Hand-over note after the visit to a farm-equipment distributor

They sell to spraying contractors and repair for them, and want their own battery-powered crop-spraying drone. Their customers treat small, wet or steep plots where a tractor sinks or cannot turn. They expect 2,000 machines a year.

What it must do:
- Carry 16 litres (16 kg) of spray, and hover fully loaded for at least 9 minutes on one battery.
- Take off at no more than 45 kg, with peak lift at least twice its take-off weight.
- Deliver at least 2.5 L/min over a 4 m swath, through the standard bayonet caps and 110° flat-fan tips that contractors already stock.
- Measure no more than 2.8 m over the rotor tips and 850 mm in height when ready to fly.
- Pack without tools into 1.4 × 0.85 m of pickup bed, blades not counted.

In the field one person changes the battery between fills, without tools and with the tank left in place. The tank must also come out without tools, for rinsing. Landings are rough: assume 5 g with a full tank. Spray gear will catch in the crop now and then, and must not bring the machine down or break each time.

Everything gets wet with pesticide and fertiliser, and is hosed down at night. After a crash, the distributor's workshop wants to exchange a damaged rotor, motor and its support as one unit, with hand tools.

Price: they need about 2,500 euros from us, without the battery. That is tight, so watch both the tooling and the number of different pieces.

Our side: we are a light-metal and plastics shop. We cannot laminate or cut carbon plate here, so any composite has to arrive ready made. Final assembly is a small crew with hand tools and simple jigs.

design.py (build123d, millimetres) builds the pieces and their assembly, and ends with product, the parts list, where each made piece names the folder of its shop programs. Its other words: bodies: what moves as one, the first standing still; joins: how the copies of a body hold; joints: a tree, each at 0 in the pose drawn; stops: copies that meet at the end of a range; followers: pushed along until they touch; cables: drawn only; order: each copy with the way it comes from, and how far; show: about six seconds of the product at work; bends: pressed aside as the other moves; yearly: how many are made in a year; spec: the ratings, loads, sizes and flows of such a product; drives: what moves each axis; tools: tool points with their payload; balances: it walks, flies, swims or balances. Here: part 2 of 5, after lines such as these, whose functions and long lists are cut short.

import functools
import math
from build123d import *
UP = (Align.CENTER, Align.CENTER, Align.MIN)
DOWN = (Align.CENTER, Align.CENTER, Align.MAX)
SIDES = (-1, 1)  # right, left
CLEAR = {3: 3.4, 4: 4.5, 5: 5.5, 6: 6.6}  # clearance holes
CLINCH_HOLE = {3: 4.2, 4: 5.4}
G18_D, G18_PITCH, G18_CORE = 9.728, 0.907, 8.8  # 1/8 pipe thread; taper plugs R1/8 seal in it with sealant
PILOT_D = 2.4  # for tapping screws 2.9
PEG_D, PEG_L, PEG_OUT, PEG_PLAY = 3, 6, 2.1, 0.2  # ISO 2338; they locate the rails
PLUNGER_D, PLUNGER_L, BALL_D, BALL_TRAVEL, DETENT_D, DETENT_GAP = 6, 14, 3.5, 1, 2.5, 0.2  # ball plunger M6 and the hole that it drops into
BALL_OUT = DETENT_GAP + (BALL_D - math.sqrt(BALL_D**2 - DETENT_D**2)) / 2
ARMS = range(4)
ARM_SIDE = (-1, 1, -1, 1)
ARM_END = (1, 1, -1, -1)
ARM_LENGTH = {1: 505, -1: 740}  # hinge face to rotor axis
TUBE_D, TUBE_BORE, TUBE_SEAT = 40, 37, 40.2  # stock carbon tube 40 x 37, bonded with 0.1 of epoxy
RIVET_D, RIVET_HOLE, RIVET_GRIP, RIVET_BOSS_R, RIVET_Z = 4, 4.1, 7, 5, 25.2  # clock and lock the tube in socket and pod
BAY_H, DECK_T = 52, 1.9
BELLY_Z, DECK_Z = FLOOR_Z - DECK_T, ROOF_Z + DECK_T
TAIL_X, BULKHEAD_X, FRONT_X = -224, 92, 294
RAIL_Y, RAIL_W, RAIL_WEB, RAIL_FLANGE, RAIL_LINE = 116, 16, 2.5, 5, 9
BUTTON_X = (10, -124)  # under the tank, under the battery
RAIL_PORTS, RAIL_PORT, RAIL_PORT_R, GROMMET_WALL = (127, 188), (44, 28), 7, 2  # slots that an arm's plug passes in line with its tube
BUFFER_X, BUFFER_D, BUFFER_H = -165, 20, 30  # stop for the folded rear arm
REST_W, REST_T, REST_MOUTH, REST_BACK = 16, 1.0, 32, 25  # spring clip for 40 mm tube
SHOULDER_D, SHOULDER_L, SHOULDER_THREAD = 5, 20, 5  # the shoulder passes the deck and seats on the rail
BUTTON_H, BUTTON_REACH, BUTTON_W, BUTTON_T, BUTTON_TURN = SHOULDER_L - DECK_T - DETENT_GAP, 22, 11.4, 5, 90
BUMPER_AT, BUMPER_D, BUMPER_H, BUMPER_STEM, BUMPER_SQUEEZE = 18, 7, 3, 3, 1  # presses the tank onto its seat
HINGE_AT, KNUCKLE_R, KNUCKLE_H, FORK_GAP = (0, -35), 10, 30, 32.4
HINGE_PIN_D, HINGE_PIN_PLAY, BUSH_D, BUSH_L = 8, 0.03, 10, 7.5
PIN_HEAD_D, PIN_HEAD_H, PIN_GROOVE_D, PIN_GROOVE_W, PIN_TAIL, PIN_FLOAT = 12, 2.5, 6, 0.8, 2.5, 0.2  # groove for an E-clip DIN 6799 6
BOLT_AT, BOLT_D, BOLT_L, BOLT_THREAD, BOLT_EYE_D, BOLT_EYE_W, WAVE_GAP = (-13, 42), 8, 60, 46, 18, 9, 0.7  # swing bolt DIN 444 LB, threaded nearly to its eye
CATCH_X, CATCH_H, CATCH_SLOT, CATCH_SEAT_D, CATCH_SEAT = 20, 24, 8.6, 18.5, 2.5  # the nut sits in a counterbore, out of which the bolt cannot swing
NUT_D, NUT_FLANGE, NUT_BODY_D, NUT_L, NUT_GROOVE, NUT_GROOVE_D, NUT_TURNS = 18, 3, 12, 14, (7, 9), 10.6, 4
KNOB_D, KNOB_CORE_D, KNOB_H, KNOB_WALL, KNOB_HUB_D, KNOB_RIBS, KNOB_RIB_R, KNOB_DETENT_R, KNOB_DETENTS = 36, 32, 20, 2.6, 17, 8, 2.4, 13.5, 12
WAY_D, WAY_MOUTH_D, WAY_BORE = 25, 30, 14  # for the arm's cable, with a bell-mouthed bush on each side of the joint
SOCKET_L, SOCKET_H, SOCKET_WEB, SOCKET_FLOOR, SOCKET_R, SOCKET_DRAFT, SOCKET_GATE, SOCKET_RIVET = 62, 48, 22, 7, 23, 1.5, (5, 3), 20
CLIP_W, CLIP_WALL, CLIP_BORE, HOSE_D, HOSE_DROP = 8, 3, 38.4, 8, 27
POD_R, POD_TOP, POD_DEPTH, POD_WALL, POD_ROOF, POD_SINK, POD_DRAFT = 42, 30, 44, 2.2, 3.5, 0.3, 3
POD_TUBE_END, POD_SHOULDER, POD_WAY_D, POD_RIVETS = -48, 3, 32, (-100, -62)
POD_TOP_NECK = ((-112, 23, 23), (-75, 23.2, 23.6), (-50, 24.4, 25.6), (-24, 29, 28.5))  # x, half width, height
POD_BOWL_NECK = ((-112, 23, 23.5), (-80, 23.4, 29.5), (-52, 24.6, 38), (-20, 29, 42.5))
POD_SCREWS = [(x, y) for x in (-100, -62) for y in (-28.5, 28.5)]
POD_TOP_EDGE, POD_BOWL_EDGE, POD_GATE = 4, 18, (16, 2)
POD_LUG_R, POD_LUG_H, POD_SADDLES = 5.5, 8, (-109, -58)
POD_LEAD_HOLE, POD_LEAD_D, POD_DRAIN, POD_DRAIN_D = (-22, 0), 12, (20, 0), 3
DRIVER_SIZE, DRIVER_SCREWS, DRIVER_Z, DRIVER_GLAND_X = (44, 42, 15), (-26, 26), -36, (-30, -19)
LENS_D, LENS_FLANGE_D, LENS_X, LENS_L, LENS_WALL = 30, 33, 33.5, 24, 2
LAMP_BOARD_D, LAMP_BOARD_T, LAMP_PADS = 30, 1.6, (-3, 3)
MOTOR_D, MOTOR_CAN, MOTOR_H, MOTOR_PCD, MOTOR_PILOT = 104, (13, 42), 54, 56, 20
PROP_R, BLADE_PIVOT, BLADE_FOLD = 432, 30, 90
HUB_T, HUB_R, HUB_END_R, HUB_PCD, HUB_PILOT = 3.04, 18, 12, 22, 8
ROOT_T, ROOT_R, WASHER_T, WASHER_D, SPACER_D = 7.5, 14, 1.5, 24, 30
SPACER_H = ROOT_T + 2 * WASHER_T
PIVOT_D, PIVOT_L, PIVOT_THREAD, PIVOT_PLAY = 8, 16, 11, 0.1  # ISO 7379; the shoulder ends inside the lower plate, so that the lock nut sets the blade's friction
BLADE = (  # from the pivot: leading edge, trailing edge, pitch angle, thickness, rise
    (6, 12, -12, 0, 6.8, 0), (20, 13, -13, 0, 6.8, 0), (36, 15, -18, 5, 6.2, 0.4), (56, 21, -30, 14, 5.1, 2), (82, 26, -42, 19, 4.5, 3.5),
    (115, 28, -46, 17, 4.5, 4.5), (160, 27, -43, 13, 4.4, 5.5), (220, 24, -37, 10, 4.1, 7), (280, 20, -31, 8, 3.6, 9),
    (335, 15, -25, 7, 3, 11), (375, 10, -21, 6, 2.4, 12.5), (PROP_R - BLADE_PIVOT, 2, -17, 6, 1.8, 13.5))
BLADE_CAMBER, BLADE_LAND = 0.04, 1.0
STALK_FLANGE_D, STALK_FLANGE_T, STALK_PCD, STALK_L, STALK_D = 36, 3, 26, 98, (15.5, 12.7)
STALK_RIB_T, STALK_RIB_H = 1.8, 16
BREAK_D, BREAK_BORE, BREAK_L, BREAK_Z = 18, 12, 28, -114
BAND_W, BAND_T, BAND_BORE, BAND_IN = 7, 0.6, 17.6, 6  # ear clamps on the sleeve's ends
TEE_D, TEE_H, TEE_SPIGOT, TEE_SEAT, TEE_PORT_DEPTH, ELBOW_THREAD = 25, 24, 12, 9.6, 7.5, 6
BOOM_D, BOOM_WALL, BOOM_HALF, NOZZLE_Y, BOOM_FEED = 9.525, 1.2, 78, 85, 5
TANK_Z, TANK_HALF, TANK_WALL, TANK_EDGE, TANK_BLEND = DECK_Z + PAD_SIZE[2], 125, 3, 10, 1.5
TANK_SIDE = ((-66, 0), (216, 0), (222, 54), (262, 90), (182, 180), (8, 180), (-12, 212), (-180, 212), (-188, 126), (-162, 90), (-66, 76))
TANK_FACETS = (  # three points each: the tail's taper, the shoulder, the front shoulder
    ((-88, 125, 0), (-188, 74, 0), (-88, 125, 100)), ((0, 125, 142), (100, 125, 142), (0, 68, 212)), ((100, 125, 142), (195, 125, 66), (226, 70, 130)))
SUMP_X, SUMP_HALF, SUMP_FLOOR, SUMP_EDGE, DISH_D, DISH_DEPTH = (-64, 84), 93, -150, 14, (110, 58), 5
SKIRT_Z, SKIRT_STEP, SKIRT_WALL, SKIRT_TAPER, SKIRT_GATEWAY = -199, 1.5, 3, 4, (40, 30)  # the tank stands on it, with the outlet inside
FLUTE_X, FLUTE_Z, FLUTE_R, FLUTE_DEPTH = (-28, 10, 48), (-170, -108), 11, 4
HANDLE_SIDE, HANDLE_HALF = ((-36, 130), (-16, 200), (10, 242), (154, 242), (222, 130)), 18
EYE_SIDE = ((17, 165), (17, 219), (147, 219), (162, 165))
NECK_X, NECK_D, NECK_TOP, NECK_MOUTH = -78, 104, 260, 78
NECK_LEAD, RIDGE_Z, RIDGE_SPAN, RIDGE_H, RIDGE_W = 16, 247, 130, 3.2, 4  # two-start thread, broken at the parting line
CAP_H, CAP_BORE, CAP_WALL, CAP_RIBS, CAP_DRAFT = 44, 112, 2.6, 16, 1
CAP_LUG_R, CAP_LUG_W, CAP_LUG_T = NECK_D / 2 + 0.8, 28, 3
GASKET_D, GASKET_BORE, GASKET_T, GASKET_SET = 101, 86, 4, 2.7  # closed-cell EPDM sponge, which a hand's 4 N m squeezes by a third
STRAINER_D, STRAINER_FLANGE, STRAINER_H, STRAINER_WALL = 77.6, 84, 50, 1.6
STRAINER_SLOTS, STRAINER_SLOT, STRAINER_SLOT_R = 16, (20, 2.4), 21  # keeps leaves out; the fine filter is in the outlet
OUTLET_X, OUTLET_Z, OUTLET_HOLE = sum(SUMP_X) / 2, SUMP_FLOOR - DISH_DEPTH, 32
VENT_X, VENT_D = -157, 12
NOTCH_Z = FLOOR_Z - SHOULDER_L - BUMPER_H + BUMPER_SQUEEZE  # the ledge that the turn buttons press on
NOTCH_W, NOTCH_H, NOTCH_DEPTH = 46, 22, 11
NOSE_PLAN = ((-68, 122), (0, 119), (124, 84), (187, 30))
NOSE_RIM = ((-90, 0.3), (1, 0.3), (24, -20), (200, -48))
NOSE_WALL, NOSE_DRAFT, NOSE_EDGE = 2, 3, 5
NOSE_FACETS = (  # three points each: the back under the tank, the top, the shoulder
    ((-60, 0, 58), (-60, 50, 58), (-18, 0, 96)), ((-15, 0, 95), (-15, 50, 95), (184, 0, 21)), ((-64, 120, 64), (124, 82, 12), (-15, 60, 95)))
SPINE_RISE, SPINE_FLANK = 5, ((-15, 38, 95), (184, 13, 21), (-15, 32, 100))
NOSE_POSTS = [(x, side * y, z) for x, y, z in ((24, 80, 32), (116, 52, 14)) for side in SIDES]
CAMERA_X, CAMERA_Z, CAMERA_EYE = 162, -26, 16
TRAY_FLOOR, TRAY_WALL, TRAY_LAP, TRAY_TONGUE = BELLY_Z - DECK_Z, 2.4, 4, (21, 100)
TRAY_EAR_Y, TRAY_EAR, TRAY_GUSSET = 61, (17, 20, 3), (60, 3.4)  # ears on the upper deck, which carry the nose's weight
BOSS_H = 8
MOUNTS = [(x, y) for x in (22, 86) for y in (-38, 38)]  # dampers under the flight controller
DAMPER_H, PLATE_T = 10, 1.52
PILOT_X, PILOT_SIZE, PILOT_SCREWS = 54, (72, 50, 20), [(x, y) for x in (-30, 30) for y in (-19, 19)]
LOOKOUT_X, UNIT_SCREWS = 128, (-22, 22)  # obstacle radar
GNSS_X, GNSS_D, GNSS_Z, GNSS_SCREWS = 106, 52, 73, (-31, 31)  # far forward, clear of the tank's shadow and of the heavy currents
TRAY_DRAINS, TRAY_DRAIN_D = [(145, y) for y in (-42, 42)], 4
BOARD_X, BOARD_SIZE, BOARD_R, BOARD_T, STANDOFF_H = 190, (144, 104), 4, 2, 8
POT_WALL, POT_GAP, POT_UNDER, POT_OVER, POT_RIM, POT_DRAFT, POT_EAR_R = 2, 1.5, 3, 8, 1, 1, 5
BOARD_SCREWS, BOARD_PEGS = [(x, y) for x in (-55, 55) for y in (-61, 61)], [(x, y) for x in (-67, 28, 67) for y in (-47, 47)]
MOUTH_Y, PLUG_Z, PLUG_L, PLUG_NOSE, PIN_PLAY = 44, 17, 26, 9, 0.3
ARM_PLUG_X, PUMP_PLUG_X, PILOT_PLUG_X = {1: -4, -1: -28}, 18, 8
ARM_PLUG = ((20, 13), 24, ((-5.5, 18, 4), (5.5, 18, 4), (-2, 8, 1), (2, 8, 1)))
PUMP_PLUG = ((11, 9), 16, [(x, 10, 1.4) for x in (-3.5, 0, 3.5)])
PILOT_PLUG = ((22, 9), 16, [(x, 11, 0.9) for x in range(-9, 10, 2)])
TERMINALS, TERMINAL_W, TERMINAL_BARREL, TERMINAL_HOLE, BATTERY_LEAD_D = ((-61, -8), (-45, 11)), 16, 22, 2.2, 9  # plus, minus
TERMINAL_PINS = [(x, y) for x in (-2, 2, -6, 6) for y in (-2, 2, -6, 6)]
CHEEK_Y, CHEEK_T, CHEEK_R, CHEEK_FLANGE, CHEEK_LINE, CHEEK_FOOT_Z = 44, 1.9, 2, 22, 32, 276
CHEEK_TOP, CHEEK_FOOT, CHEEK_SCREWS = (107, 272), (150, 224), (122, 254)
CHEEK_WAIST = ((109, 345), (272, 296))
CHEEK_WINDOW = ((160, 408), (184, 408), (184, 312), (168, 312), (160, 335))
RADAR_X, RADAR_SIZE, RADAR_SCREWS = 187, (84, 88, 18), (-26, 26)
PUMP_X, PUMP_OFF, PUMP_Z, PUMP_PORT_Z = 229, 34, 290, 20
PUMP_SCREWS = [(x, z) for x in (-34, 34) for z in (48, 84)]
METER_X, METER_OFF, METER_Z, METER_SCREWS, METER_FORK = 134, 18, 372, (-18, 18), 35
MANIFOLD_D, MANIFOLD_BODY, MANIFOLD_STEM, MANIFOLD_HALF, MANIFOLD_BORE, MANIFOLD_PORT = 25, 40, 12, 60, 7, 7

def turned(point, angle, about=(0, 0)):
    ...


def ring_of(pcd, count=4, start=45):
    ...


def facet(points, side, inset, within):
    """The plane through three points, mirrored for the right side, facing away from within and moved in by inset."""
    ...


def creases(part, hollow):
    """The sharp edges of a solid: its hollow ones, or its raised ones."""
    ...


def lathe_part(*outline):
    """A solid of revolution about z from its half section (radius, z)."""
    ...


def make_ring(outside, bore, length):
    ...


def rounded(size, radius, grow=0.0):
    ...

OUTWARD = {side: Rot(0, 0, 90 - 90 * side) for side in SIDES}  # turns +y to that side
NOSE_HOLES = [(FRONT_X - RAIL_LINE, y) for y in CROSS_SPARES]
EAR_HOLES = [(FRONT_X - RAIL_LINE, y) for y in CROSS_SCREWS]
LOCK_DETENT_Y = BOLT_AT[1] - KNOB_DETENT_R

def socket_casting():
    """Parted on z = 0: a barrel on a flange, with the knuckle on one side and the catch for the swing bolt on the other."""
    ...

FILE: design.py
def make_arm_socket():
    with BuildPart() as socket:
        add(socket_casting())
        with Locations(Plane.YZ.offset(SOCKET_L)):
            Cylinder(TUBE_SEAT / 2, SOCKET_L - SOCKET_FLOOR, align=DOWN, mode=Mode.SUBTRACT)
            Cone(TUBE_SEAT / 2, TUBE_SEAT / 2 + 0.6, 0.6, align=DOWN, mode=Mode.SUBTRACT)
        with Locations(Plane.YZ.offset(CATCH_X) * Pos(BOLT_AT[1], 0)):
            Hole(CATCH_SEAT_D / 2, CATCH_SEAT)
        with Locations(Plane.YZ.offset(CATCH_X) * Pos(LOCK_DETENT_Y, 0)):
            Hole(PLUNGER_D / 2, CATCH_X)  # M6
        with Locations((SOCKET_RIVET, 0)):
            Hole(RIVET_HOLE / 2)
        with Locations((*HINGE_AT, KNUCKLE_H / 2)):
            CounterSinkHole(BUSH_D / 2, BUSH_D / 2 + 0.4, counter_sink_angle=90)
    return socket.part


def nut_outline(bore):
    """Half section of the lock's nut: the flange that sits in the catch, and a knurled, grooved body."""
    flange, body, groove = NUT_D / 2, NUT_BODY_D / 2, NUT_GROOVE_D / 2
    return ((bore / 2, 0), (flange, 0), (flange, NUT_FLANGE), (body, NUT_FLANGE), (body, NUT_GROOVE[0]), (groove, NUT_GROOVE[0]), (groove, NUT_GROOVE[1]), (body, NUT_GROOVE[1]),
            (body, NUT_L - 0.4), (body - 0.4, NUT_L), (bore / 2, NUT_L))


def make_knob_nut():
    return lathe_part(*nut_outline(BOLT_D))


def make_lock_knob():
    """Moulded over its nut. The ball in the catch clicks into a ring of holes in its face, so that vibration cannot undo it."""
    with BuildPart() as knob:
        with BuildSketch(Plane.XY.offset(NUT_FLANGE)) as grip:
            Circle(KNOB_CORE_D / 2)
            with PolarLocations(KNOB_D / 2 - KNOB_RIB_R, KNOB_RIBS, start_angle=180 / KNOB_RIBS):
                Circle(KNOB_RIB_R)
            fillet(grip.vertices().filter_by(lambda v: abs(math.hypot(v.X, v.Y) - KNOB_CORE_D / 2) < 0.01 and abs(v.Y) > 0.01), 1.5)
        extrude(amount=KNOB_H, taper=1)
        floor, rim, hub = NUT_FLANGE + KNOB_WALL + 0.6, KNOB_CORE_D / 2 - KNOB_WALL, KNOB_HUB_D / 2
        with BuildSketch(Plane.XZ) as hollow:
            Polygon((0, NUT_L - 1), (hub, NUT_L - 1), (hub + 0.2, floor), (rim - 0.3, floor), (rim, NUT_FLANGE + KNOB_H), (0, NUT_FLANGE + KNOB_H), align=None)
            fillet(hollow.vertices().group_by(Axis.Y)[0], 1)
        revolve(axis=Axis.Z, mode=Mode.SUBTRACT)
        add(lathe_part(*nut_outline(0)), mode=Mode.SUBTRACT)
        with Locations((0, 0, NUT_FLANGE)), PolarLocations(KNOB_DETENT_R, KNOB_DETENTS):
            Cylinder(DETENT_D / 2, 1, align=UP, mode=Mode.SUBTRACT)
    return knob.part


PIN_GROOVE_Z = -BAY_H - PIN_FLOAT
PIN_END_Z = PIN_GROOVE_Z - PIN_GROOVE_W - PIN_TAIL


def make_hinge_pin():
    """z = 0 under the head."""
    r, head, groove = (HINGE_PIN_D - HINGE_PIN_PLAY) / 2, PIN_HEAD_D / 2, PIN_GROOVE_D / 2
    return lathe_part((0, PIN_END_Z), (r - 0.6, PIN_END_Z), (r, PIN_END_Z + 0.6), (r, PIN_GROOVE_Z - PIN_GROOVE_W), (groove, PIN_GROOVE_Z - PIN_GROOVE_W), (groove, PIN_GROOVE_Z),
                      (r, PIN_GROOVE_Z), (r, 0), (head, 0), (head, PIN_HEAD_H), (0, PIN_HEAD_H))


def make_hose_clip():
    """Rubber ring that is stretched over the tube; along z, with the hose's eye toward -y."""
    with BuildPart() as clip:
        with BuildSketch() as section:
            Circle(CLIP_BORE / 2 + CLIP_WALL)
            with Locations((0, -HOSE_DROP)):
                Circle(HOSE_D / 2 + CLIP_WALL)
            fillet(section.vertices().filter_by(lambda v: 1 - HOSE_DROP < v.Y < -TUBE_D / 4 and abs(v.X) > 1), 3)
            Circle(CLIP_BORE / 2, mode=Mode.SUBTRACT)
            with Locations((0, -HOSE_DROP)):
                Circle(HOSE_D / 2, mode=Mode.SUBTRACT)
        extrude(section.sketch, amount=CLIP_W / 2, both=True)
    return clip.part


# ---- Motor pod

@functools.cache
def pod_body(rows, height, edge, inset=0.0, roof=0.0):
    """A drum under the motor that flows into a neck round the tube, from z = 0 up."""
    with BuildPart() as body:
        for x, half, high in rows:
            with BuildSketch(Plane.YZ.offset(x)):
                with Locations((0, -POD_SINK)):
                    Ellipse(half - inset, high + POD_SINK - inset)
        loft()
        split(bisect_by=Plane((rows[0][0] + 0.1 + inset, 0, 0), z_dir=(1, 0, -math.tan(math.radians(POD_DRAFT)))), keep=Keep.TOP)
        with BuildSketch(Plane.XZ) as section:
            Polygon((0, -5), (POD_R - inset + 5 * math.tan(math.radians(POD_DRAFT)), -5), (POD_R - inset - (height - roof) * math.tan(math.radians(POD_DRAFT)), height - roof), (0, height - roof), align=None)
            fillet(section.vertices().group_by(Axis.Y)[-1].sort_by(Axis.X)[-1], edge - inset)
        revolve(axis=Axis.Z)
    return body.part


def pod_ways():
    """The tube's seat up to its shoulder, the way for the cable, and the lens's seat."""
    with BuildPart() as ways:
        with Locations(Plane.YZ.offset(-170)):
            Cylinder(TUBE_SEAT / 2, 170, align=UP)
        split(bisect_by=Plane((POD_TUBE_END, 0, TUBE_D / 2), z_dir=(1, 0, math.tan(math.radians(POD_DRAFT)))), keep=Keep.BOTTOM)
        with BuildSketch(Plane.XY):
            Polygon((POD_TUBE_END - 5, 0), (POD_TUBE_END - 5, POD_WAY_D / 2), (-20, POD_WAY_D / 2), (-20, 0), align=None)
            Polygon((20, 0), (20, LENS_D / 2 + 0.1), (100, LENS_D / 2 + 0.1), (100, 0), align=None)
        revolve(axis=Axis.X)
    return ways.part


def pod_outside(rows, height, edge):
    """One half of the pod, still solid, with its screw lugs and the lens's snout."""
    with BuildPart() as half:
        add(pod_body(rows, height, edge))
        for x in sorted({x for x, _ in POD_SCREWS}):
            with BuildSketch():
                with Locations((x, 0)):
                    SlotCenterToCenter(2 * POD_SCREWS[1][1], 2 * POD_LUG_R, rotation=90)
            extrude(amount=POD_LUG_H, taper=2)
        with BuildSketch(Plane.XY.offset(-POD_SINK)):
            Polygon((30, 0), (30, 19.5), (POD_R + 2, 18), (POD_R + 3, 14), (POD_R + 3, 0), align=None)
        revolve(axis=Axis((0, 0, -POD_SINK), (1, 0, 0)))
        with BuildSketch():
            Rectangle(POD_GATE[0], 2 * POD_R + 0.1)  # flat lands, where the gate is trimmed
        extrude(amount=POD_GATE[1])
    return half.part


@functools.cache
def pod_top_casting():
    """Open toward -z. The tube is bonded along the whole neck, and butts against a shoulder."""
    with BuildPart() as top:
        add(pod_outside(POD_TOP_NECK, POD_TOP, POD_TOP_EDGE))
        with Locations(*[(x, 0) for x in POD_RIVETS]):
            Cone(RIVET_BOSS_R + 2, RIVET_BOSS_R, RIVET_Z, align=UP)
        with BuildPart(mode=Mode.SUBTRACT):
            add(pod_body(POD_TOP_NECK, POD_TOP, POD_TOP_EDGE, POD_WALL, POD_ROOF))
            split(bisect_by=Plane((POD_TUBE_END + POD_SHOULDER + 1, 0, 0), z_dir=(1, 0, -math.tan(math.radians(POD_DRAFT)))), keep=Keep.TOP)
        add(pod_ways(), mode=Mode.SUBTRACT)
        split(bisect_by=Plane.XY, keep=Keep.TOP)
    return top.part


def make_pod_top():
    with BuildPart() as top:
        add(pod_top_casting())
        with Locations(*POD_SCREWS):
            Hole(2)  # M4
        with Locations(*[(x, 0) for x in POD_RIVETS]):
            Hole(RIVET_HOLE / 2)
        with Locations(*ring_of(MOTOR_PCD)):
            Hole(CLEAR[4] / 2)
        Hole(MOTOR_PILOT / 2 + 0.25)
        with Locations((*POD_LEAD_HOLE, POD_TOP)):
            Hole(POD_LEAD_D / 2, 2 * POD_ROOF)
    return top.part


@functools.cache
def pod_bowl_casting():
    """Built with its floor up; it closes metal to metal on a film of sealant. The controller sits on a ring and two bosses, which take its heat."""
    shape = (POD_BOWL_NECK, POD_DEPTH, POD_BOWL_EDGE)
    with BuildPart() as bowl:
        add(pod_outside(*shape))
        add(pod_body(*shape, POD_WALL, POD_WALL), mode=Mode.SUBTRACT)
        for x in POD_SADDLES:
            with BuildPart():
                with BuildSketch():
                    with Locations((x, 0)):
                        Rectangle(3, 2 * POD_R)
                extrude(amount=POD_DEPTH, taper=-2)
                add(pod_body(*shape, 1, 1), mode=Mode.INTERSECT)
        add(pod_ways(), mode=Mode.SUBTRACT)
        split(bisect_by=Plane.XY, keep=Keep.TOP)
        with BuildSketch(Plane.XZ):
            r = STALK_PCD / 2
            Polygon((r - 2.8, -DRIVER_Z), (r + 2.8, -DRIVER_Z), (r + 3.2, POD_DEPTH - 1), (r - 3.2, POD_DEPTH - 1), align=None)
        revolve(axis=Axis.Z)
        with Locations(*[(0, y, -DRIVER_Z) for y in DRIVER_SCREWS]):
            Cone(3, 3.4, POD_DEPTH - POD_WALL + 0.4 + DRIVER_Z, align=UP)
    return bowl.part


def make_pod_bowl():
    with BuildPart() as bowl:
        add(pod_bowl_casting())
        with Locations(*POD_SCREWS):
            Hole(CLEAR[4] / 2)
        with Locations(*ring_of(STALK_PCD), *[(0, y) for y in DRIVER_SCREWS]):
            Hole(1.5)  # M3
        with Locations(POD_DRAIN):
            Hole(POD_DRAIN_D / 2)
    return bowl.part


def make_lens():
    """Navigation lamp's dome along z, its flange on z = 0."""
    with BuildPart() as lens:
        Cylinder(LENS_FLANGE_D / 2, LENS_WALL, align=UP)
        for inset, mode in ((0, Mode.ADD), (LENS_WALL, Mode.SUBTRACT)):
            with BuildSketch(Plane.XZ) as section:
                Polygon((0, 0), (LENS_D / 2 - inset, 0), (LENS_D / 2 - inset - 0.3, LENS_L - inset), (0, LENS_L - inset), align=None)
                fillet(section.vertices().group_by(Axis.Y)[-1].sort_by(Axis.X)[-1], 11 - inset)
            revolve(axis=Axis.Z, mode=mode)
    return lens.part


def make_lamp_board():
    with BuildPart() as board:
        Cylinder(LAMP_BOARD_D / 2, LAMP_BOARD_T, align=UP)
    return board.part


# ---- Propeller

def blade_line(row, hand, offset, chords):
    """Points of a blade section at fractions of its chord: the camber line, moved by offset times the thickness there."""
    s, lead, trail, angle, thick, rise = row
    camber = BLADE_CAMBER * (lead - trail) * min(s / 80, 1) ** 2
    points = []
    for c in chords:
        y, inside = lead + (trail - lead) * c, min(max(c, 0), 1)
        full = math.sin(math.pi * inside**0.65)
        points.append((s, hand * y, rise + y * math.tan(math.radians(angle)) + camber * (4 * c * (1 - c) - 0.67) + offset * (BLADE_LAND + (thick - BLADE_LAND) * full)))
    return points


BLADE_CHORDS = (0, 0.06, 0.18, 0.35, 0.55, 0.78, 1)


def make_blade(hand):
    """About its pivot, along +x; hand 1 turns anticlockwise. The root's shoulders stop on the spacer when it is folded; its bonded steel bush is drawn as one with it."""
    sections = []
    for row in BLADE:
        upper, lower = blade_line(row, hand, 0.5, BLADE_CHORDS), blade_line(row, hand, -0.5, BLADE_CHORDS)[::-1]
        with BuildLine() as outline:
            Spline(*upper)
            Line(upper[-1], lower[0])
            Spline(*lower)
            Line(lower[-1], upper[0])
        sections.append(Face(outline.wire()))
    shoulder = BLADE_PIVOT - SPACER_D / 2
    with BuildPart() as blade:
        loft(sections)
        with BuildSketch() as eye:
            Circle(ROOT_R)
            Polygon((0, shoulder), turned((ROOT_R, 0), 120), turned((ROOT_R, 0), -120), (0, -shoulder), (12, -shoulder), (18, -9), (18, 9), (12, shoulder), align=None)
        extrude(eye.sketch, amount=ROOT_T / 2, both=True)
        Hole((PIVOT_D + PIVOT_PLAY) / 2)
    return blade.part


def make_ccw_blade():
    return make_blade(1)


def make_cw_blade():
    return make_blade(-1)


def make_hub_plate():
    lean = math.degrees(math.acos((HUB_R - HUB_END_R) / BLADE_PIVOT))
    with BuildPart() as plate:
        with BuildSketch():
            Circle(HUB_R)
            for end in SIDES:
                with Locations((end * BLADE_PIVOT, 0)):
                    Circle(HUB_END_R)
                (x0, y0), (x1, y1) = turned((HUB_R, 0), lean), turned((HUB_END_R, 0), lean, (BLADE_PIVOT, 0))
                Polygon(*[(end * x0, -y0), (end * x1, -y1), (end * x1, y1), (end * x0, y0)][::end], align=None)
        extrude(amount=HUB_T)
        Hole(HUB_PILOT / 2 + 0.05)
        with Locations(*ring_of(HUB_PCD)):
            Hole(CLEAR[4] / 2)
        with Locations((-BLADE_PIVOT, 0), (BLADE_PIVOT, 0)):
            Hole((PIVOT_D + PIVOT_PLAY) / 2)
    return plate.part


def make_hub_spacer():
    with BuildPart() as spacer:
        Cylinder(SPACER_D / 2, SPACER_H, align=UP)
        chamfer(spacer.edges().filter_by(GeomType.CIRCLE).sort_by(Axis.Z)[-1], 0.4)
        Hole(HUB_PILOT / 2 + 0.05)
        with Locations(*ring_of(HUB_PCD)):
            Hole(CLEAR[4] / 2)
    return spacer.part


def make_blade_washer():
    return make_ring(WASHER_D, PIVOT_D + 3 * PIVOT_PLAY, WASHER_T)


# ---- Spray stalk

def make_stalk():
    """Hangs from z = 0."""
    (top, low), wall = (d / 2 for d in STALK_D), 2
    with BuildPart() as stalk:
        with BuildSketch(Plane.XZ) as section:
            Polygon((top - wall, 0), (STALK_FLANGE_D / 2, 0), (STALK_FLANGE_D / 2, -STALK_FLANGE_T), (top, -STALK_FLANGE_T), (low, BREAK_Z + BREAK_L), (low - 0.15, 1 - STALK_L), (low - 0.8, -STALK_L),
                    (0, -STALK_L), (0, wall - STALK_L), (low - wall, wall - STALK_L), align=None)
            fillet([v for v in section.vertices() if abs(v.X - top) < 0.01], 1.5)
        revolve(axis=Axis.Z)
        with BuildPart(mode=Mode.PRIVATE) as rib:
            for z, reach, thick in ((STALK_FLANGE_T, STALK_FLANGE_D / 2 - 1, STALK_RIB_T), (STALK_FLANGE_T + STALK_RIB_H, top - 0.5, STALK_RIB_T - 0.5)):
                with BuildSketch(Plane.XY.offset(-z)):
                    with Locations((top - 1, 0)):
                        Rectangle(reach - top + 1, thick, align=(Align.MIN, Align.CENTER))
            loft()
        with PolarLocations(0, 4):
            add(rib.part)
        with Locations(*ring_of(STALK_PCD)):
            Hole(CLEAR[3] / 2)
    return stalk.part


def make_break_away():
    """Soft sleeve that lets the boom give way in the crop."""
    return make_ring(BREAK_D, BREAK_BORE, BREAK_L)


def make_boom_tee():
    """Origin on the boom's axis, which runs along y; the hose's port faces +x, the bleed valve's -x."""
    r, h, spigot = TEE_D / 2, TEE_H / 2, STALK_D[1] / 2
    with BuildPart() as tee:
        add(lathe_part((0, -h), (r, -h), (r, h - 3), (r - 3, h), (spigot, h), (spigot, h + TEE_SPIGOT - 1), (spigot - 1, h + TEE_SPIGOT), (0, h + TEE_SPIGOT)))
        with Locations(Plane.XZ):
            Hole(TEE_SEAT / 2)  # bonded seat of the boom
        with Locations(Plane.YZ.offset(r), Rot(0, 0, 180) * Plane.YZ.offset(r).location):
            Cylinder(G18_D / 2, TEE_PORT_DEPTH, align=DOWN, mode=Mode.SUBTRACT)
            Cylinder(G18_CORE / 2, r, align=DOWN, mode=Mode.SUBTRACT)
    return tee.part


def make_boom():
    with BuildPart() as boom:
        with BuildSketch(Plane.XZ):
            Circle(BOOM_D / 2)
            Circle(BOOM_D / 2 - BOOM_WALL, mode=Mode.SUBTRACT)
        extrude(amount=BOOM_HALF, both=True)
        with Locations(Plane.YZ):
            Hole(BOOM_FEED / 2)
    return boom.part


# ---- Tank

def tank_block(profile, half, inset, facets=(), edge=TANK_EDGE):
    """A side profile carried across the tank, cut by facets, with all edges rounded."""
    with BuildPart() as block:
        with BuildSketch(Plane.XZ):
            Polygon(*profile, align=None)
            if inset:
                offset(amount=-inset, kind=Kind.INTERSECTION)
        extrude(amount=half - inset, both=True)
        for points in facets:
            for side in SIDES:
                split(bisect_by=facet(points, side, inset, (50, 0, 50)), keep=Keep.BOTTOM)
        if hollow := creases(block.part, True):
            fillet(hollow, edge + inset)
        fillet(creases(block.part, False), edge - inset)
    return block.part


def tank_handle(inset):
    with BuildPart() as handle:
        with BuildSketch(Plane.XZ) as outline:
            Polygon(*HANDLE_SIDE[::-1], align=None)
            if inset:
                offset(amount=-inset, kind=Kind.INTERSECTION)
            fillet(outline.vertices(), 14 - inset)
            with BuildSketch(mode=Mode.SUBTRACT) as eye:
                Polygon(*EYE_SIDE[::-1], align=None)
                fillet(eye.vertices(), 10)
                if inset:
                    offset(amount=inset)
        extrude(amount=HANDLE_HALF - inset, both=True)
        fillet([e for f in handle.faces().filter_by(Axis.Y) for e in f.edges()], 7 - inset)
    return handle.part


def neck_ridges():
    """The neck's thread; its flat undersides carry the cap."""
    r, rise = NECK_D / 2, NECK_LEAD * RIDGE_SPAN / 360
    with BuildPart() as ridge:
        with BuildLine() as path:
            Helix(NECK_LEAD, rise, r)
        with BuildSketch(Plane.XZ):
            Polygon((r - 1, 0), (r + RIDGE_H, 0), (r + RIDGE_H, RIDGE_W / 2), (r - 1, RIDGE_W + 0.8), align=None)
        sweep(path=path.wire(), is_frenet=True)
    return [Pos(NECK_X, 0, RIDGE_Z - rise / 2) * Rot(0, 0, middle - RIDGE_SPAN / 2) * ridge.part for middle in (90, 270)]


@functools.cache
def tank_body(inset=0):
    """The closed tank's outside, or with inset its inside."""
    with BuildPart() as tank:
        add(tank_block(TANK_SIDE, TANK_HALF, inset, TANK_FACETS))
        add(tank_block(((SUMP_X[0], 40), (SUMP_X[0], SUMP_FLOOR), (SUMP_X[1], SUMP_FLOOR), (SUMP_X[1], 40)), SUMP_HALF, inset, edge=SUMP_EDGE))
        add(tank_handle(inset))
        with BuildPart() as neck:
            with Locations((NECK_X, 0, NECK_TOP - inset)):
                Cylinder(NECK_D / 2 - inset, 70 - inset, align=DOWN)
            fillet(neck.edges().filter_by(GeomType.CIRCLE), 4 - inset)
        fillet(creases(tank.part, True), TANK_BLEND + inset)
        with Locations((OUTLET_X, 0, OUTLET_Z + inset)):  # the floor drains to the outlet
            Cone(DISH_D[1] / 2, DISH_D[0] / 2, DISH_DEPTH, align=UP)
        if not inset:
            add(neck_ridges())
        for side in SIDES:
            with BuildPart(mode=Mode.SUBTRACT) as notch:  # for the turn button
                with Locations((BUTTON_X[0], side * (SUMP_HALF + NOTCH_DEPTH), NOTCH_Z - TANK_Z - inset)):
                    Box(NOTCH_W + 2 * inset, 4 * NOTCH_DEPTH + 2 * inset, NOTCH_H + 2 * inset, align=UP)
                fillet(notch.edges(), 3 + inset)
            for x in FLUTE_X:
                with BuildSketch(Plane((x, side * (SUMP_HALF + FLUTE_R - FLUTE_DEPTH), 0), x_dir=(1, 0, 0), z_dir=(0, -1, 0))):
                    SlotCenterPoint((0, sum(FLUTE_Z) / 2), (0, FLUTE_Z[0]), 2 * (FLUTE_R + inset))
                    split(bisect_by=Plane.YZ)
                revolve(axis=Axis((x, side * (SUMP_HALF + FLUTE_R - FLUTE_DEPTH), 0), (0, 0, 1)), mode=Mode.SUBTRACT)
    return tank.part


TANK_TOP = TANK_SIDE[6][1]


def make_tank():
    with BuildPart() as tank:
        add(tank_body())
        add(tank_body(TANK_WALL), mode=Mode.SUBTRACT)
        for x, z, d in ((NECK_X, NECK_TOP, NECK_MOUTH), (OUTLET_X, OUTLET_Z, OUTLET_HOLE), (VENT_X, TANK_TOP, VENT_D)):
            with Locations((x, 0, z)):
                Cylinder(d / 2, 4 * TANK_WALL, mode=Mode.SUBTRACT)
    return tank.part


def skirt_prism(inset):
    """The sump's fluted outline, carried down from its rounded edge with a taper."""
    with BuildPart() as prism:
        with BuildSketch(Plane.XY.offset(SUMP_FLOOR + SUMP_EDGE)):
            with Locations((OUTLET_X, 0)):
                RectangleRounded(SUMP_X[1] - SUMP_X[0] - 2 * inset, 2 * (SUMP_HALF - inset), SUMP_EDGE - inset)
            with Locations(*[(x, side * (SUMP_HALF + FLUTE_R - FLUTE_DEPTH)) for x in FLUTE_X for side in SIDES]):
                Circle(FLUTE_R + inset, mode=Mode.SUBTRACT)
        extrude(amount=SKIRT_Z - SUMP_FLOOR - SUMP_EDGE, taper=SKIRT_TAPER)
    return prism.part


def make_sump_skirt():
    """Hot-plate welded under the sump; the suction hose leaves by a gateway in its front."""
    with BuildPart() as skirt:
        add(skirt_prism(SKIRT_STEP))
        add(skirt_prism(SKIRT_STEP + SKIRT_WALL), mode=Mode.SUBTRACT)
        add(tank_body(), mode=Mode.SUBTRACT)
        with BuildSketch(Plane.YZ.offset(OUTLET_X)) as gateway:
            with Locations((0, SKIRT_Z)):
                Trapezoid(*SKIRT_GATEWAY, 82, align=(Align.CENTER, Align.MIN))
            fillet(gateway.vertices().group_by(Axis.Y)[-1], 8)
        extrude(amount=SUMP_X[1], mode=Mode.SUBTRACT)
    return skirt.part


def cap_sectors(inner, outer, width, low, high):
    """Two opposite pieces of a ring, between faces that slope with the thread at low and high over the ridges' undersides."""
    z, slope, flare = RIDGE_Z - NECK_TOP - GASKET_SET, NECK_LEAD / math.pi / (NECK_D + RIDGE_H), 0.03 * max(high, 0)
    with BuildPart() as sectors:
        with BuildSketch(Plane.XZ):
            Polygon(*[(x, z + up - x * slope) for x, up in ((-width / 2, low), (width / 2, low), (width / 2 + flare, high), (-width / 2 - flare, high))], align=None)
        one = extrude(amount=CAP_BORE, dir=(0, 1, 0))
        add(one, rotation=(0, 0, 180))
        add(lathe_part((inner[0], -20), (outer[0], -20), (outer[1], 10), (inner[1], 10)), mode=Mode.INTERSECT)
    return sectors.part


def cap_windows():
    # The mould reaches the two lugs through slots in the crown, outside the gasket
    return cap_sectors((CAP_LUG_R - 0.1, CAP_LUG_R - 0.7), (CAP_BORE / 2 + 0.4, CAP_BORE / 2 + 0.7), CAP_LUG_W + 0.6, 0, 24)


def make_filler_cap():
    """Hangs from the underside of its crown at z = 0; two lugs run under the neck's ridges."""
    depth, lean = CAP_H - CAP_WALL, math.tan(math.radians(CAP_DRAFT))
    r, rim, seat = CAP_BORE / 2, CAP_BORE / 2 + depth * lean, GASKET_BORE / 2 + 0.9
    with BuildPart() as cap:
        with BuildSketch(Plane.XZ) as section:
            Polygon((0, 0), (seat - 1.4, 0), (seat - 1.3, -2), (seat, -2), (seat, 0), (r, 0), (rim, -depth), (rim + CAP_WALL, -depth), (r + CAP_WALL, CAP_WALL), (0, CAP_WALL), align=None)
            fillet([v for v in section.vertices() if v.Y > 1 and v.X > 1], 1.5)
        revolve(axis=Axis.Z)
        with BuildSketch(Plane.XY.offset(-depth)):
            with PolarLocations(rim + CAP_WALL - 0.4, CAP_RIBS):
                RectangleRounded(3.6, 6, 1.4)
        extrude(amount=depth - 1, taper=1.5)
        add(cap_sectors((CAP_LUG_R, CAP_LUG_R), (r + 1, r + 1), CAP_LUG_W, -CAP_LUG_T, 0))
        add(cap_windows(), mode=Mode.SUBTRACT)
    return cap.part


def make_cap_gasket():
    return make_ring(GASKET_D, GASKET_BORE, GASKET_T)


def make_strainer():
    """Hangs in the tank's mouth from its flange on z = 0."""
    top, low, wall = STRAINER_D / 2, STRAINER_D / 2 - 5, STRAINER_WALL
    with BuildPart() as strainer:
        add(lathe_part((0, -STRAINER_H), (low, -STRAINER_H), (top, 0), (STRAINER_FLANGE / 2, 0), (STRAINER_FLANGE / 2, 2), (top - wall + 0.2, 2), (low - wall + 0.2, wall - STRAINER_H), (0, wall - STRAINER_H)))
        with BuildSketch(Plane.XY.offset(-STRAINER_H)):
            with PolarLocations(STRAINER_SLOT_R, STRAINER_SLOTS):
                SlotOverall(*STRAINER_SLOT)
        extrude(amount=wall, mode=Mode.SUBTRACT)
    return strainer.part


# ---- Nose

def nose_block(inset, walls, facets, edge):
    """The nose's plan, with walls that lean in by the angle walls as they rise, cut by facets."""
    plan = [*NOSE_PLAN, (NOSE_PLAN[-1][0], -NOSE_PLAN[-1][1])]
    with BuildPart() as block:
        Box(600, 400, 300)
        for (x0, y0), (x1, y1) in zip([(plan[0][0], -plan[0][1]), *plan], plan):
            lean = Vector(y1 - y0, x0 - x1, 0).normalized() * (100 * math.tan(math.radians(walls)))
            for side in SIDES:
                split(bisect_by=facet(((x0, y0, 0), (x1, y1, 0), (x0 + lean.X, y0 + lean.Y, 100)), side, inset, (50, 0, 0)), keep=Keep.BOTTOM)
        for points in facets:
            for side in SIDES:
                split(bisect_by=facet(points, side, inset, (50, 0, 0)), keep=Keep.BOTTOM)
        fillet([e for e in block.edges() if abs(e.center().Z) < 149], edge - inset)
    return block.part

@functools.cache
def cover_body(inset=0):
    back, top, _ = NOSE_FACETS
    with BuildPart() as cover:
        add(nose_block(inset, NOSE_DRAFT, NOSE_FACETS, NOSE_EDGE))
        with BuildPart() as spine:
            with Locations((80, 0, 50)):
                Box(190, 120, 130)
            split(bisect_by=facet([(x, y, z + SPINE_RISE) for x, y, z in top], 1, inset, (50, 0, 0)), keep=Keep.BOTTOM)
            split(bisect_by=facet([(x, y, z - 8) for x, y, z in top], 1, 0, (50, 0, 0)), keep=Keep.TOP)
            split(bisect_by=facet(((-4, 0, 91), (-4, 9, 91), (2, 0, 94)), 1, inset, (50, 0, 0)), keep=Keep.BOTTOM)
            split(bisect_by=facet(((166, 0, 28), (166, 9, 28), (150, 0, 39)), 1, inset, (50, 0, 0)), keep=Keep.BOTTOM)
            for side in SIDES:
                split(bisect_by=facet(SPINE_FLANK, side, inset, (50, 0, 0)), keep=Keep.BOTTOM)
            add(nose_block(inset + 1, NOSE_DRAFT, [back], NOSE_EDGE), mode=Mode.INTERSECT)
            fillet(spine.faces().sort_by(Axis.Z).filter_by(lambda f: f.normal_at().Z > 0.9 and f.area > 5000)[-1].edges(), NOSE_EDGE - inset)
    return cover.part


def under_rim(lift=0.0):
    """All that lies below the cover's rim."""
    with BuildPart() as below:
        with BuildSketch(Plane.XZ):
            (x0, z0), (x1, z1) = NOSE_RIM[0], NOSE_RIM[-1]
            Polygon((-300, -200), (400, -200), (400, z1 + lift), *[(x, z + lift) for x, z in NOSE_RIM[:0:-1]], (-300, z0 + lift), align=None)
        extrude(amount=300, both=True)
    return below.part


def make_nose_cover():
    with BuildPart() as cover:
        add(cover_body())
        add(cover_body(NOSE_WALL), mode=Mode.SUBTRACT)
        add(under_rim(), mode=Mode.SUBTRACT)
        with BuildPart():
            with Locations(*NOSE_POSTS):
                Cone(3, 3.8, 60, align=UP)
            add(cover_body(NOSE_WALL / 2), mode=Mode.INTERSECT)
        with Locations(*NOSE_POSTS):
            Cylinder(PILOT_D / 2, 14, align=UP, mode=Mode.SUBTRACT)
        with Locations(Plane.YZ.offset(NOSE_PLAN[-1][0]) * Pos(0, CAMERA_Z)):
            Cylinder(CAMERA_EYE / 2, 12, mode=Mode.SUBTRACT)
    return cover.part


@functools.cache
def tray_body(inset=0):
    """The tray's outside or inside, before it is cut off at the frame and at the rim."""
    floor = TRAY_FLOOR - TRAY_WALL
    return nose_block(NOSE_WALL + 0.4 + inset, -1.5, [((0, 0, floor - NOSE_WALL - 0.4), (1, 0, floor - NOSE_WALL - 0.4), (0, 1, floor - NOSE_WALL - 0.4))], 10)


TRAY_BACK = Plane((0.3, 0, 0), z_dir=(1, 0, 0.02))  # open toward the frame, with draft
UNIT_BOSSES = [(x, y) for x in (LOOKOUT_X, CAMERA_X) for y in UNIT_SCREWS] + [(GNSS_X, y) for y in GNSS_SCREWS]


def tray_post_wells():
    with BuildPart() as wells:
        for x, y, z in NOSE_POSTS:
            with Locations((x, y, TRAY_FLOOR - TRAY_WALL)):
                Cone(5.6, 3.8, z - TRAY_FLOOR, align=UP)
    return wells.part


def tray_bulkheads():
    """The short back walls under the ears, each with a gusset to the floor."""
    (reach, thick), high, back = TRAY_GUSSET, TRAY_EAR[2], TRAY_WALL + 1.4
    with BuildPart() as walls:
        with BuildSketch(Plane.XY.offset(TRAY_FLOOR)):
            Polygon((-5, TRAY_EAR_Y), (reach, TRAY_EAR_Y), (reach, TRAY_EAR_Y + thick), (back, TRAY_EAR_Y + thick), (back, 130), (-5, 130), align=None)
        extrude(amount=high - TRAY_FLOOR, taper=0.75)
        split(bisect_by=facet(((back + 4, 0, high), (back + 4, 1, high), (reach - 2, 0, TRAY_FLOOR)), 1, 0, (0, 0, TRAY_FLOOR)), keep=Keep.BOTTOM)
        mirror(about=Plane.XZ)
        add(tray_body(TRAY_WALL / 2), mode=Mode.INTERSECT)
    return walls.part


def make_nose_tray():
    """Slides onto the frame's front edge, with a tongue under the lower deck and two ears on the upper one."""
    with BuildPart() as tray:
        add(tray_body())
        add(tray_body(TRAY_WALL), mode=Mode.SUBTRACT)
        add(under_rim(TRAY_LAP), mode=Mode.INTERSECT)
        add(tray_bulkheads())
        split(bisect_by=TRAY_BACK, keep=Keep.TOP)
        with BuildSketch() as ears:
            with Locations(*[(TRAY_WALL, y) for _, y in EAR_HOLES]):
                Rectangle(TRAY_EAR[0] + TRAY_WALL, TRAY_EAR[1], align=(Align.MAX, Align.CENTER))
            fillet(ears.vertices().group_by(Axis.X)[0], 5)
        extrude(amount=TRAY_EAR[2])
        with BuildSketch(Plane.XY.offset(TRAY_FLOOR)):
            RectangleRounded(2 * TRAY_TONGUE[0], TRAY_TONGUE[1], 8)
        extrude(amount=-TRAY_WALL)
        for x, y, z in NOSE_POSTS:
            with Locations((x, y, TRAY_FLOOR)):
                Cone(7.5, 5.7, z - TRAY_FLOOR, align=UP)
        add(tray_post_wells(), mode=Mode.SUBTRACT)
        with Locations(*[at[:2] for at in NOSE_POSTS]):
            Hole(1.6)
        with Locations(*[(x - FRONT_X, y) for x, y in NOSE_HOLES + EAR_HOLES]):
            Hole(CLEAR[4] / 2)
        with Locations(*TRAY_DRAINS):
            Hole(TRAY_DRAIN_D / 2)
        for places, hole in ((MOUNTS, 4), (UNIT_BOSSES, PILOT_D)):
            with Locations(*[(*at, TRAY_FLOOR) for at in places]):
                Cone(hole / 2 + 2.1, hole / 2 + 1.9, BOSS_H, align=UP)
                Cylinder(hole / 2, BOSS_H, align=UP, mode=Mode.SUBTRACT)
    return tray.part


def make_avionics_plate():
    with BuildPart() as plate:
        with BuildSketch():
            RectangleRounded(MOUNTS[-1][0] - MOUNTS[0][0] + 14, 2 * MOUNTS[-1][1] + 14, 7)
            RectangleRounded(40, 28, 5, mode=Mode.SUBTRACT)
            with Locations(*[(x - PILOT_X, y) for x, y in MOUNTS], *PILOT_SCREWS):
                Circle(CLEAR[3] / 2, mode=Mode.SUBTRACT)
        extrude(amount=PLATE_T)
    return plate.part


ARM_MOUTHS = [Pos(ARM_PLUG_X[ARM_END[k]], ARM_SIDE[k] * MOUTH_Y) * OUTWARD[ARM_SIDE[k]] for k in ARMS]
PUMP_MOUTHS = [Pos(PUMP_PLUG_X, side * MOUTH_Y) * OUTWARD[side] for side in SIDES]
PILOT_MOUTH = Pos(PILOT_PLUG_X, 0) * Rot(0, 0, -90)
OUTLETS = ((ARM_MOUTHS, ARM_PLUG), (PUMP_MOUTHS, PUMP_PLUG), ([PILOT_MOUTH], PILOT_PLUG))


def make_distribution_board():
    with BuildPart() as board:
        with BuildSketch():
            RectangleRounded(*BOARD_SIZE, BOARD_R)
            with Locations(*BOARD_PEGS):
                Circle((PEG_D + PEG_PLAY) / 2, mode=Mode.SUBTRACT)
            with Locations(*TERMINALS), Locations(*TERMINAL_PINS):
                Circle(TERMINAL_HOLE / 2, mode=Mode.SUBTRACT)
            for mouths, (_, _, pins) in OUTLETS:
                for x, back, hole in pins:
                    with Locations(*mouths), Locations((x, -back)):
                        Circle(hole / 2, mode=Mode.SUBTRACT)
        extrude(amount=BOARD_T)
    return board.part


POT_DEPTH = POT_UNDER + BOARD_T + POT_OVER


def pot_room(depth):
    with BuildPart() as room:
        extrude(Pos(0, 0, POT_WALL) * rounded(BOARD_SIZE, BOARD_R, POT_GAP), amount=depth, taper=-POT_DRAFT)
    return room.part


def make_board_tray():
    """The board lies on six pegs in it; z = 0 on the standoffs."""
    with BuildPart() as tray:
        extrude(rounded(BOARD_SIZE, BOARD_R, POT_GAP + POT_WALL + 0.3), amount=POT_WALL + POT_DEPTH + POT_RIM, taper=POT_DRAFT)
        for x in sorted({x for x, _ in BOARD_SCREWS}):
            with BuildSketch():
                with Locations((x, 0)):
                    SlotCenterToCenter(2 * BOARD_SCREWS[1][1], 2 * POT_EAR_R, rotation=90)
            extrude(amount=POT_WALL, taper=POT_DRAFT)
        add(pot_room(POT_DEPTH + POT_RIM), mode=Mode.SUBTRACT)
        with Locations(*[(*at, POT_WALL) for at in BOARD_PEGS]):
            Cone(2.4, 2.2, POT_UNDER, align=UP)
            Cone(PEG_D / 2, PEG_D / 2 - 0.1, POT_UNDER + BOARD_T, align=UP)
        with Locations(*BOARD_SCREWS):
            Hole(CLEAR[3] / 2)
    return tray.part


def make_potting():
    """Covers the board and every solder joint; only the sealed sockets, the terminals and the capacitors' cans stand out of it."""
    with BuildPart() as potting:
        add(pot_room(POT_DEPTH))
        add(make_board_tray(), mode=Mode.SUBTRACT)
        extrude(Pos(0, 0, POT_WALL + POT_UNDER) * rounded(BOARD_SIZE, BOARD_R), amount=BOARD_T, mode=Mode.SUBTRACT)
        with Locations((0, 0, POT_WALL + POT_UNDER + BOARD_T)):
            for mouths, plug in OUTLETS:
                with Locations(*mouths):
                    add(make_board_socket(*plug), mode=Mode.SUBTRACT)
            with Locations(*TERMINALS):
                add(make_terminal(), mode=Mode.SUBTRACT)
    return potting.part


# ---- Cradle

CHEEK_BEND = CHEEK_R + CHEEK_T
CHEEK_NUTS = [(PUMP_X + x, PUMP_Z + z) for x, z in PUMP_SCREWS] + [(METER_X + x, METER_Z) for x in METER_SCREWS]


def cheek_web():
    """The flat between the two bends, in the aircraft's x and z."""
    top, foot = BELLY_Z - CHEEK_BEND, CHEEK_FOOT_Z + CHEEK_BEND
    with BuildSketch() as flat:
        Polygon((CHEEK_TOP[0], top), (CHEEK_TOP[0], top - 10), CHEEK_WAIST[0], (CHEEK_FOOT[0], foot + 8), (CHEEK_FOOT[0], foot), (CHEEK_FOOT[1], foot), (CHEEK_FOOT[1], foot + 8), CHEEK_WAIST[1], (CHEEK_TOP[1], top), align=None)
        fillet([v for v in flat.vertices() if foot + 1 < v.Y < CHEEK_WAIST[0][1] + 1], 5)
        with BuildSketch(mode=Mode.SUBTRACT) as window:
            Polygon(*CHEEK_WINDOW[::-1], align=None)
            fillet(window.vertices(), 5)
        with Locations((PUMP_X, PUMP_Z + PUMP_PORT_Z)):
            Circle(MANIFOLD_STEM / 2 + 1, mode=Mode.SUBTRACT)
        with Locations(*CHEEK_NUTS):
            Circle(CLINCH_HOLE[3] / 2, mode=Mode.SUBTRACT)
    return flat.sketch


def make_right_cheek():
    """Its inner face lies on y = 0, and both flanges turn inward."""
    with BuildPart() as cheek:
        extrude(Plane.XZ * cheek_web(), amount=CHEEK_T, dir=(0, -1, 0))
        for (x0, x1), z, up in ((CHEEK_TOP, BELLY_Z, 1), (CHEEK_FOOT, CHEEK_FOOT_Z, -1)):
            with BuildSketch(Plane.YZ.offset(x0)):
                with Locations((CHEEK_R, z - up * CHEEK_BEND)):
                    Circle(CHEEK_BEND)
                    Circle(CHEEK_R, mode=Mode.SUBTRACT)
                    Rectangle(9, 9, align=(Align.MAX, Align.MIN if up > 0 else Align.MAX), mode=Mode.INTERSECT)
                with Locations((CHEEK_R, z - up * CHEEK_T / 2)):
                    Rectangle(CHEEK_FLANGE - CHEEK_R, CHEEK_T, align=(Align.MIN, Align.CENTER))
            extrude(amount=x1 - x0, dir=(1, 0, 0))
        with Locations(*[(x, CHEEK_Y - CHEEK_LINE, BELLY_Z) for x in CHEEK_SCREWS]):
            Cylinder(CLEAR[4] / 2, 2 * CHEEK_T, mode=Mode.SUBTRACT)
        with Locations(*[(RADAR_X + x, CHEEK_Y - CHEEK_LINE, CHEEK_FOOT_Z) for x in RADAR_SCREWS]):
            Cylinder(CLINCH_HOLE[3] / 2, 2 * CHEEK_T, mode=Mode.SUBTRACT)
    return cheek.part


def make_left_cheek():
    with BuildPart() as cheek:
        add(mirror(make_right_cheek(), about=Plane.XZ, mode=Mode.PRIVATE))
    return cheek.part


def make_manifold():
    """Along z; its stems plug into the pumps. The inlet faces -x and the sensor +x, both 1/8 pipe thread."""
    r, body, stem, bore = MANIFOLD_D / 2, MANIFOLD_BODY / 2, MANIFOLD_STEM / 2, MANIFOLD_BORE / 2
    half = [(r, body - 1), (r - 1, body), (stem, body), (stem, MANIFOLD_HALF - 1), (stem - 1, MANIFOLD_HALF), (bore, MANIFOLD_HALF)]
    with BuildPart() as manifold:
        add(lathe_part(*half, *[(x, -z) for x, z in half[::-1]]))
        with Locations(Plane.YZ):
            Hole(G18_D / 2)
    return manifold.part


# ---- Standard parts

def headed(d, length, head, socket, depth, point=0.0):
    """A screw: head above z = 0, shank below, with a hexagon socket."""
    nose = point or 0.12 * d
    with BuildPart() as screw:
        add(lathe_part((0, -length), (0.1 * d if point else d / 2 - nose, -length), (d / 2, nose - length), (d / 2, 0), *head, (0, head[-1][1])))
        with BuildSketch(Plane.XY.offset(head[-1][1])):
            RegularPolygon(socket / 2, 6, major_radius=False)
        extrude(amount=-depth, mode=Mode.SUBTRACT)
    return screw.part


def make_button_screw(d, length):
    """ISO 7380."""
    dk, k, socket = {3: (5.7, 1.65, 2), 4: (7.6, 2.2, 2.5), 5: (9.5, 2.75, 3)}[d]
    return headed(d, length, [(dk / 2, 0), (dk / 2, 0.15 * k), (0.45 * dk, 0.4 * k), (0.62 * socket, k)], socket, 0.6 * k)


def make_cap_screw(d, length):
    """ISO 4762."""
    dk, socket = {3: (5.5, 2.5), 4: (7, 3)}[d]
    return headed(d, length, [(dk / 2, 0), (dk / 2, 0.9 * d), (0.45 * dk, d)], socket, 0.55 * d)


def make_tapping_screw(length):
    return headed(2.9, length, [(2.75, 0), (2.75, 1.4), (1.8, 2.4)], 2, 1.3, point=2.3)


def make_shoulder_screw():
    """Thread M4; z = 0 at the shoulder's end."""
    r = SHOULDER_D / 2 - 0.01
    with BuildPart() as screw:
        add(headed(4, SHOULDER_THREAD, [(r, 0), (r, SHOULDER_L), (4.5, SHOULDER_L), (4.5, SHOULDER_L + 3.6), (4.1, SHOULDER_L + 4)], 2.5, 2.4))
    return screw.part


def make_pivot_screw():
    """ISO 7379; z = 0 under the head."""
    r = PIVOT_D / 2 - 0.01
    with BuildPart() as screw:
        with Locations((0, 0, -PIVOT_L)):
            add(headed(6, PIVOT_THREAD, [(r, 0), (r, PIVOT_L), (6.5, PIVOT_L), (6.5, PIVOT_L + 5), (6, PIVOT_L + 5.5)], 4, 3.3))
    return screw.part


def make_swing_bolt():
    """DIN 444: the eye round z, the shank along +x."""
    with BuildPart() as bolt:
        Cylinder(BOLT_EYE_D / 2, BOLT_EYE_W)
        with Locations(Plane.YZ):
            add(lathe_part((0, 0), (BOLT_D / 2, 0), (BOLT_D / 2, BOLT_L - 1), (BOLT_D / 2 - 1, BOLT_L), (0, BOLT_L)))
        Hole(HINGE_PIN_D / 2 + 0.02)
    return bolt.part


def make_plunger():
    """z = 0 at the face from which its ball stands."""
    with BuildPart() as body:
        Cylinder(PLUNGER_D / 2, PLUNGER_L, align=DOWN)
        Cylinder(BALL_D / 2 + 0.03, BALL_D + 1, align=DOWN, mode=Mode.SUBTRACT)
        with BuildSketch(Plane.XY.offset(-PLUNGER_L)):
            RegularPolygon(1.5, 6, major_radius=False)
        extrude(amount=3, mode=Mode.SUBTRACT)
    return body.part


def make_plunger_ball():
    with BuildPart() as ball:
        with Locations((0, 0, BALL_OUT)):
            Sphere(BALL_D / 2, align=DOWN)
    return ball.part


def make_rivet():
    """A sealed stainless blind rivet, drawn with a round head at each end."""
    with BuildPart() as rivet:
        with BuildSketch(Plane.XZ):
            with BuildLine():
                Polyline((3.5, 0), (RIVET_D / 2, 0), (RIVET_D / 2, -RIVET_GRIP), (3.5, -RIVET_GRIP))
                TangentArc((0, -RIVET_GRIP - 2.4), (3.5, -RIVET_GRIP), tangent=(1, 0))
                Line((0, -RIVET_GRIP - 2.4), (0, 2.4))
                TangentArc((0, 2.4), (3.5, 0), tangent=(1, 0))
            make_face()
        revolve(axis=Axis.Z)
    return rivet.part


def make_bumper():
    """Its dome hangs from z = 0, and its barbed stem passes the wing."""
    r, stem = BUMPER_D / 2, BUMPER_STEM / 2
    with BuildPart() as bumper:
        with BuildSketch(Plane.XZ):
            with BuildLine():
                Polyline((r, 0), (stem, 0), (stem, BUTTON_T), (stem + 0.5, BUTTON_T), (stem - 0.5, BUTTON_T + 2), (0, BUTTON_T + 2), (0, -BUMPER_H))
                TangentArc((0, -BUMPER_H), (r, 0), tangent=(1, 0))
            make_face()
        revolve(axis=Axis.Z)
    return bumper.part


def hex_body(across, z0, z1):
    with BuildPart() as body:
        with BuildSketch(Plane.XY.offset(z0)):
            RegularPolygon(across / 2, 6, major_radius=False)
        extrude(amount=z1 - z0)
    return body.part


def make_lock_nut(d):
    """ISO 10511."""
    across, high, collar = {3: (5.5, 2.4, 4.2), 6: (10, 5.2, 7), 8: (13, 6.8, 9.2)}[d]
    with BuildPart() as nut:
        add(hex_body(across, 0, high))
        with Locations((0, 0, high)):
            Cone(0.47 * across, 0.4 * across, collar - high, align=UP)
        Hole(d / 2)
    return nut.part


def make_clinch_nut(d):
    body, high = {3: (6.3, 1.5), 4: (7.9, 2)}[d]
    shank = CLINCH_HOLE[d] / 2
    return lathe_part((d / 2, -0.9), (shank, -0.9), (shank, 0), (body / 2, 0), (body / 2, high), (d / 2, high))


def make_insert():
    return lathe_part((1.5, -4), (2, -4), (2, 0), (1.5, 0))


def make_dowel(d, length):
    r, edge = d / 2, d / 10
    return lathe_part((0, 0), (r - edge, 0), (r, edge), (r, length - edge), (r - edge, length), (0, length))


def make_e_clip():
    with BuildPart() as clip:
        with BuildSketch():
            Circle(6)
            Circle(PIN_GROOVE_D / 2, mode=Mode.SUBTRACT)
            Polygon((0, -2.3), (7, -2.8), (7, 2.8), (0, 2.3), align=None, mode=Mode.SUBTRACT)
        extrude(amount=0.7)
    return clip.part


def make_hinge_bush():
    """Flanged plain bush 8 x 10 x 7.5; z = 0 under the flange."""
    bore = HINGE_PIN_D / 2 + 0.01
    return lathe_part((bore, 1 - BUSH_L), (BUSH_D / 2 - 0.4, 1 - BUSH_L), (BUSH_D / 2, 1.4 - BUSH_L), (BUSH_D / 2, 0), (7.5, 0), (7.5, 1), (bore, 1))


def make_grommet(hole, bore, wall):
    r, lip = hole / 2, hole / 2 + 0.7
    return lathe_part((bore / 2, -1.5), (lip, -1.5), (lip, 0), (r, 0), (r, wall), (lip, wall), (lip, wall + 1.5), (bore / 2, wall + 1.5))


def make_arm_grommet():
    with BuildPart() as grommet:
        extrude(rounded(RAIL_PORT, RAIL_PORT_R), amount=RAIL_WEB)
        for z in (-1.5, RAIL_WEB):
            extrude(Pos(0, 0, z) * rounded(RAIL_PORT, RAIL_PORT_R, 0.7), amount=1.5)
        extrude(rounded(RAIL_PORT, RAIL_PORT_R, -GROMMET_WALL), amount=RAIL_W, both=True, mode=Mode.SUBTRACT)
    return grommet.part


def make_cable_bush():
    """Slit, so that it goes round the cable once the plug has passed; its bell mouth lies just under the face at z = 0."""
    r, sink, wall = WAY_D / 2, (WAY_MOUTH_D - WAY_D) / 2, SOCKET_FLOOR
    with BuildPart() as bush:
        with BuildSketch(Plane.XZ) as section:
            Polygon((WAY_BORE / 2, 0.4), (r + sink - 0.4, 0.4), (r, sink), (r, wall), (r + 0.6, wall), (r - 1, wall + 3), (WAY_BORE / 2, wall + 3), align=None)
            fillet(section.vertices().group_by(Axis.X)[0], 4)
        revolve(axis=Axis.Z)
    return bush.part


def make_buffer():
    with BuildPart() as buffer:
        Cylinder(BUFFER_D / 2, BUFFER_H, align=UP)
        Cylinder(2, 6, align=DOWN)
    return buffer.part


def make_arm_clip():
    """Spring strip with its back on z = 0; the tube lies along x and snaps in from +z."""
    r = TUBE_D / 2
    lip = (REST_MOUTH / 2, REST_BACK + math.sqrt(r**2 - (REST_MOUTH / 2)**2))
    with BuildPart() as clip:
        with BuildSketch(Plane.YZ):
            for grow, mode in ((REST_T, Mode.ADD), (0, Mode.SUBTRACT)):
                with Locations((0, REST_BACK)):
                    Circle(r + grow, mode=mode)
                with Locations((0, REST_T - grow)):
                    Rectangle(11 + 2 * grow, REST_BACK / 2, align=(Align.CENTER, Align.MIN), mode=mode)
            with Locations((0, lip[1])):
                Rectangle(2 * TUBE_D, TUBE_D, align=(Align.CENTER, Align.MIN), mode=Mode.SUBTRACT)
            for side in SIDES:
                Polygon(*[(side * (lip[0] + y), lip[1] + z) for y, z in ((0, 0), (1, 0), (5, 6), (4, 6))][::side], align=None)
        extrude(amount=REST_W / 2, both=True)
        Cylinder(CLEAR[5] / 2, 4 * REST_T, mode=Mode.SUBTRACT)
    return clip.part


def make_ear_clamp():
    """Closed; its ear points to -x."""
    with BuildPart() as clamp:
        with BuildSketch():
            Circle(BAND_BORE / 2 + BAND_T)
            with Locations((-BAND_BORE / 2 - 1.5, 0)):
                RectangleRounded(4, 5, 1)
            Circle(BAND_BORE / 2, mode=Mode.SUBTRACT)
        extrude(amount=BAND_W / 2, both=True)
    return clamp.part


def make_damper():
    """Rubber bobbin with an M3 stud at each end."""
    return lathe_part((0, -4), (1.5, -4), (1.5, 0), (5, 0), (4, DAMPER_H / 2), (5, DAMPER_H), (1.5, DAMPER_H), (1.5, DAMPER_H + 6), (0, DAMPER_H + 6))


def make_arm_tube(end):
    """Along z from the socket; the rivet holes of both ends are drilled in one jig, and lie in the plane of the rotor's axis."""
    with BuildPart() as tube:
        add(make_ring(TUBE_D, TUBE_BORE, ARM_LENGTH[end] + POD_TUBE_END - SOCKET_FLOOR))
        with Locations(Pos(0, 0, SOCKET_RIVET - SOCKET_FLOOR) * Rot(0, 90, 0)):
            Hole(RIVET_HOLE / 2)
        with Locations(*[Pos(0, 0, ARM_LENGTH[end] + x - SOCKET_FLOOR) * Rot(0, -90, 0) for x in POD_RIVETS]):
            Cylinder(RIVET_HOLE / 2, TUBE_D, align=UP, mode=Mode.SUBTRACT)
    return tube.part
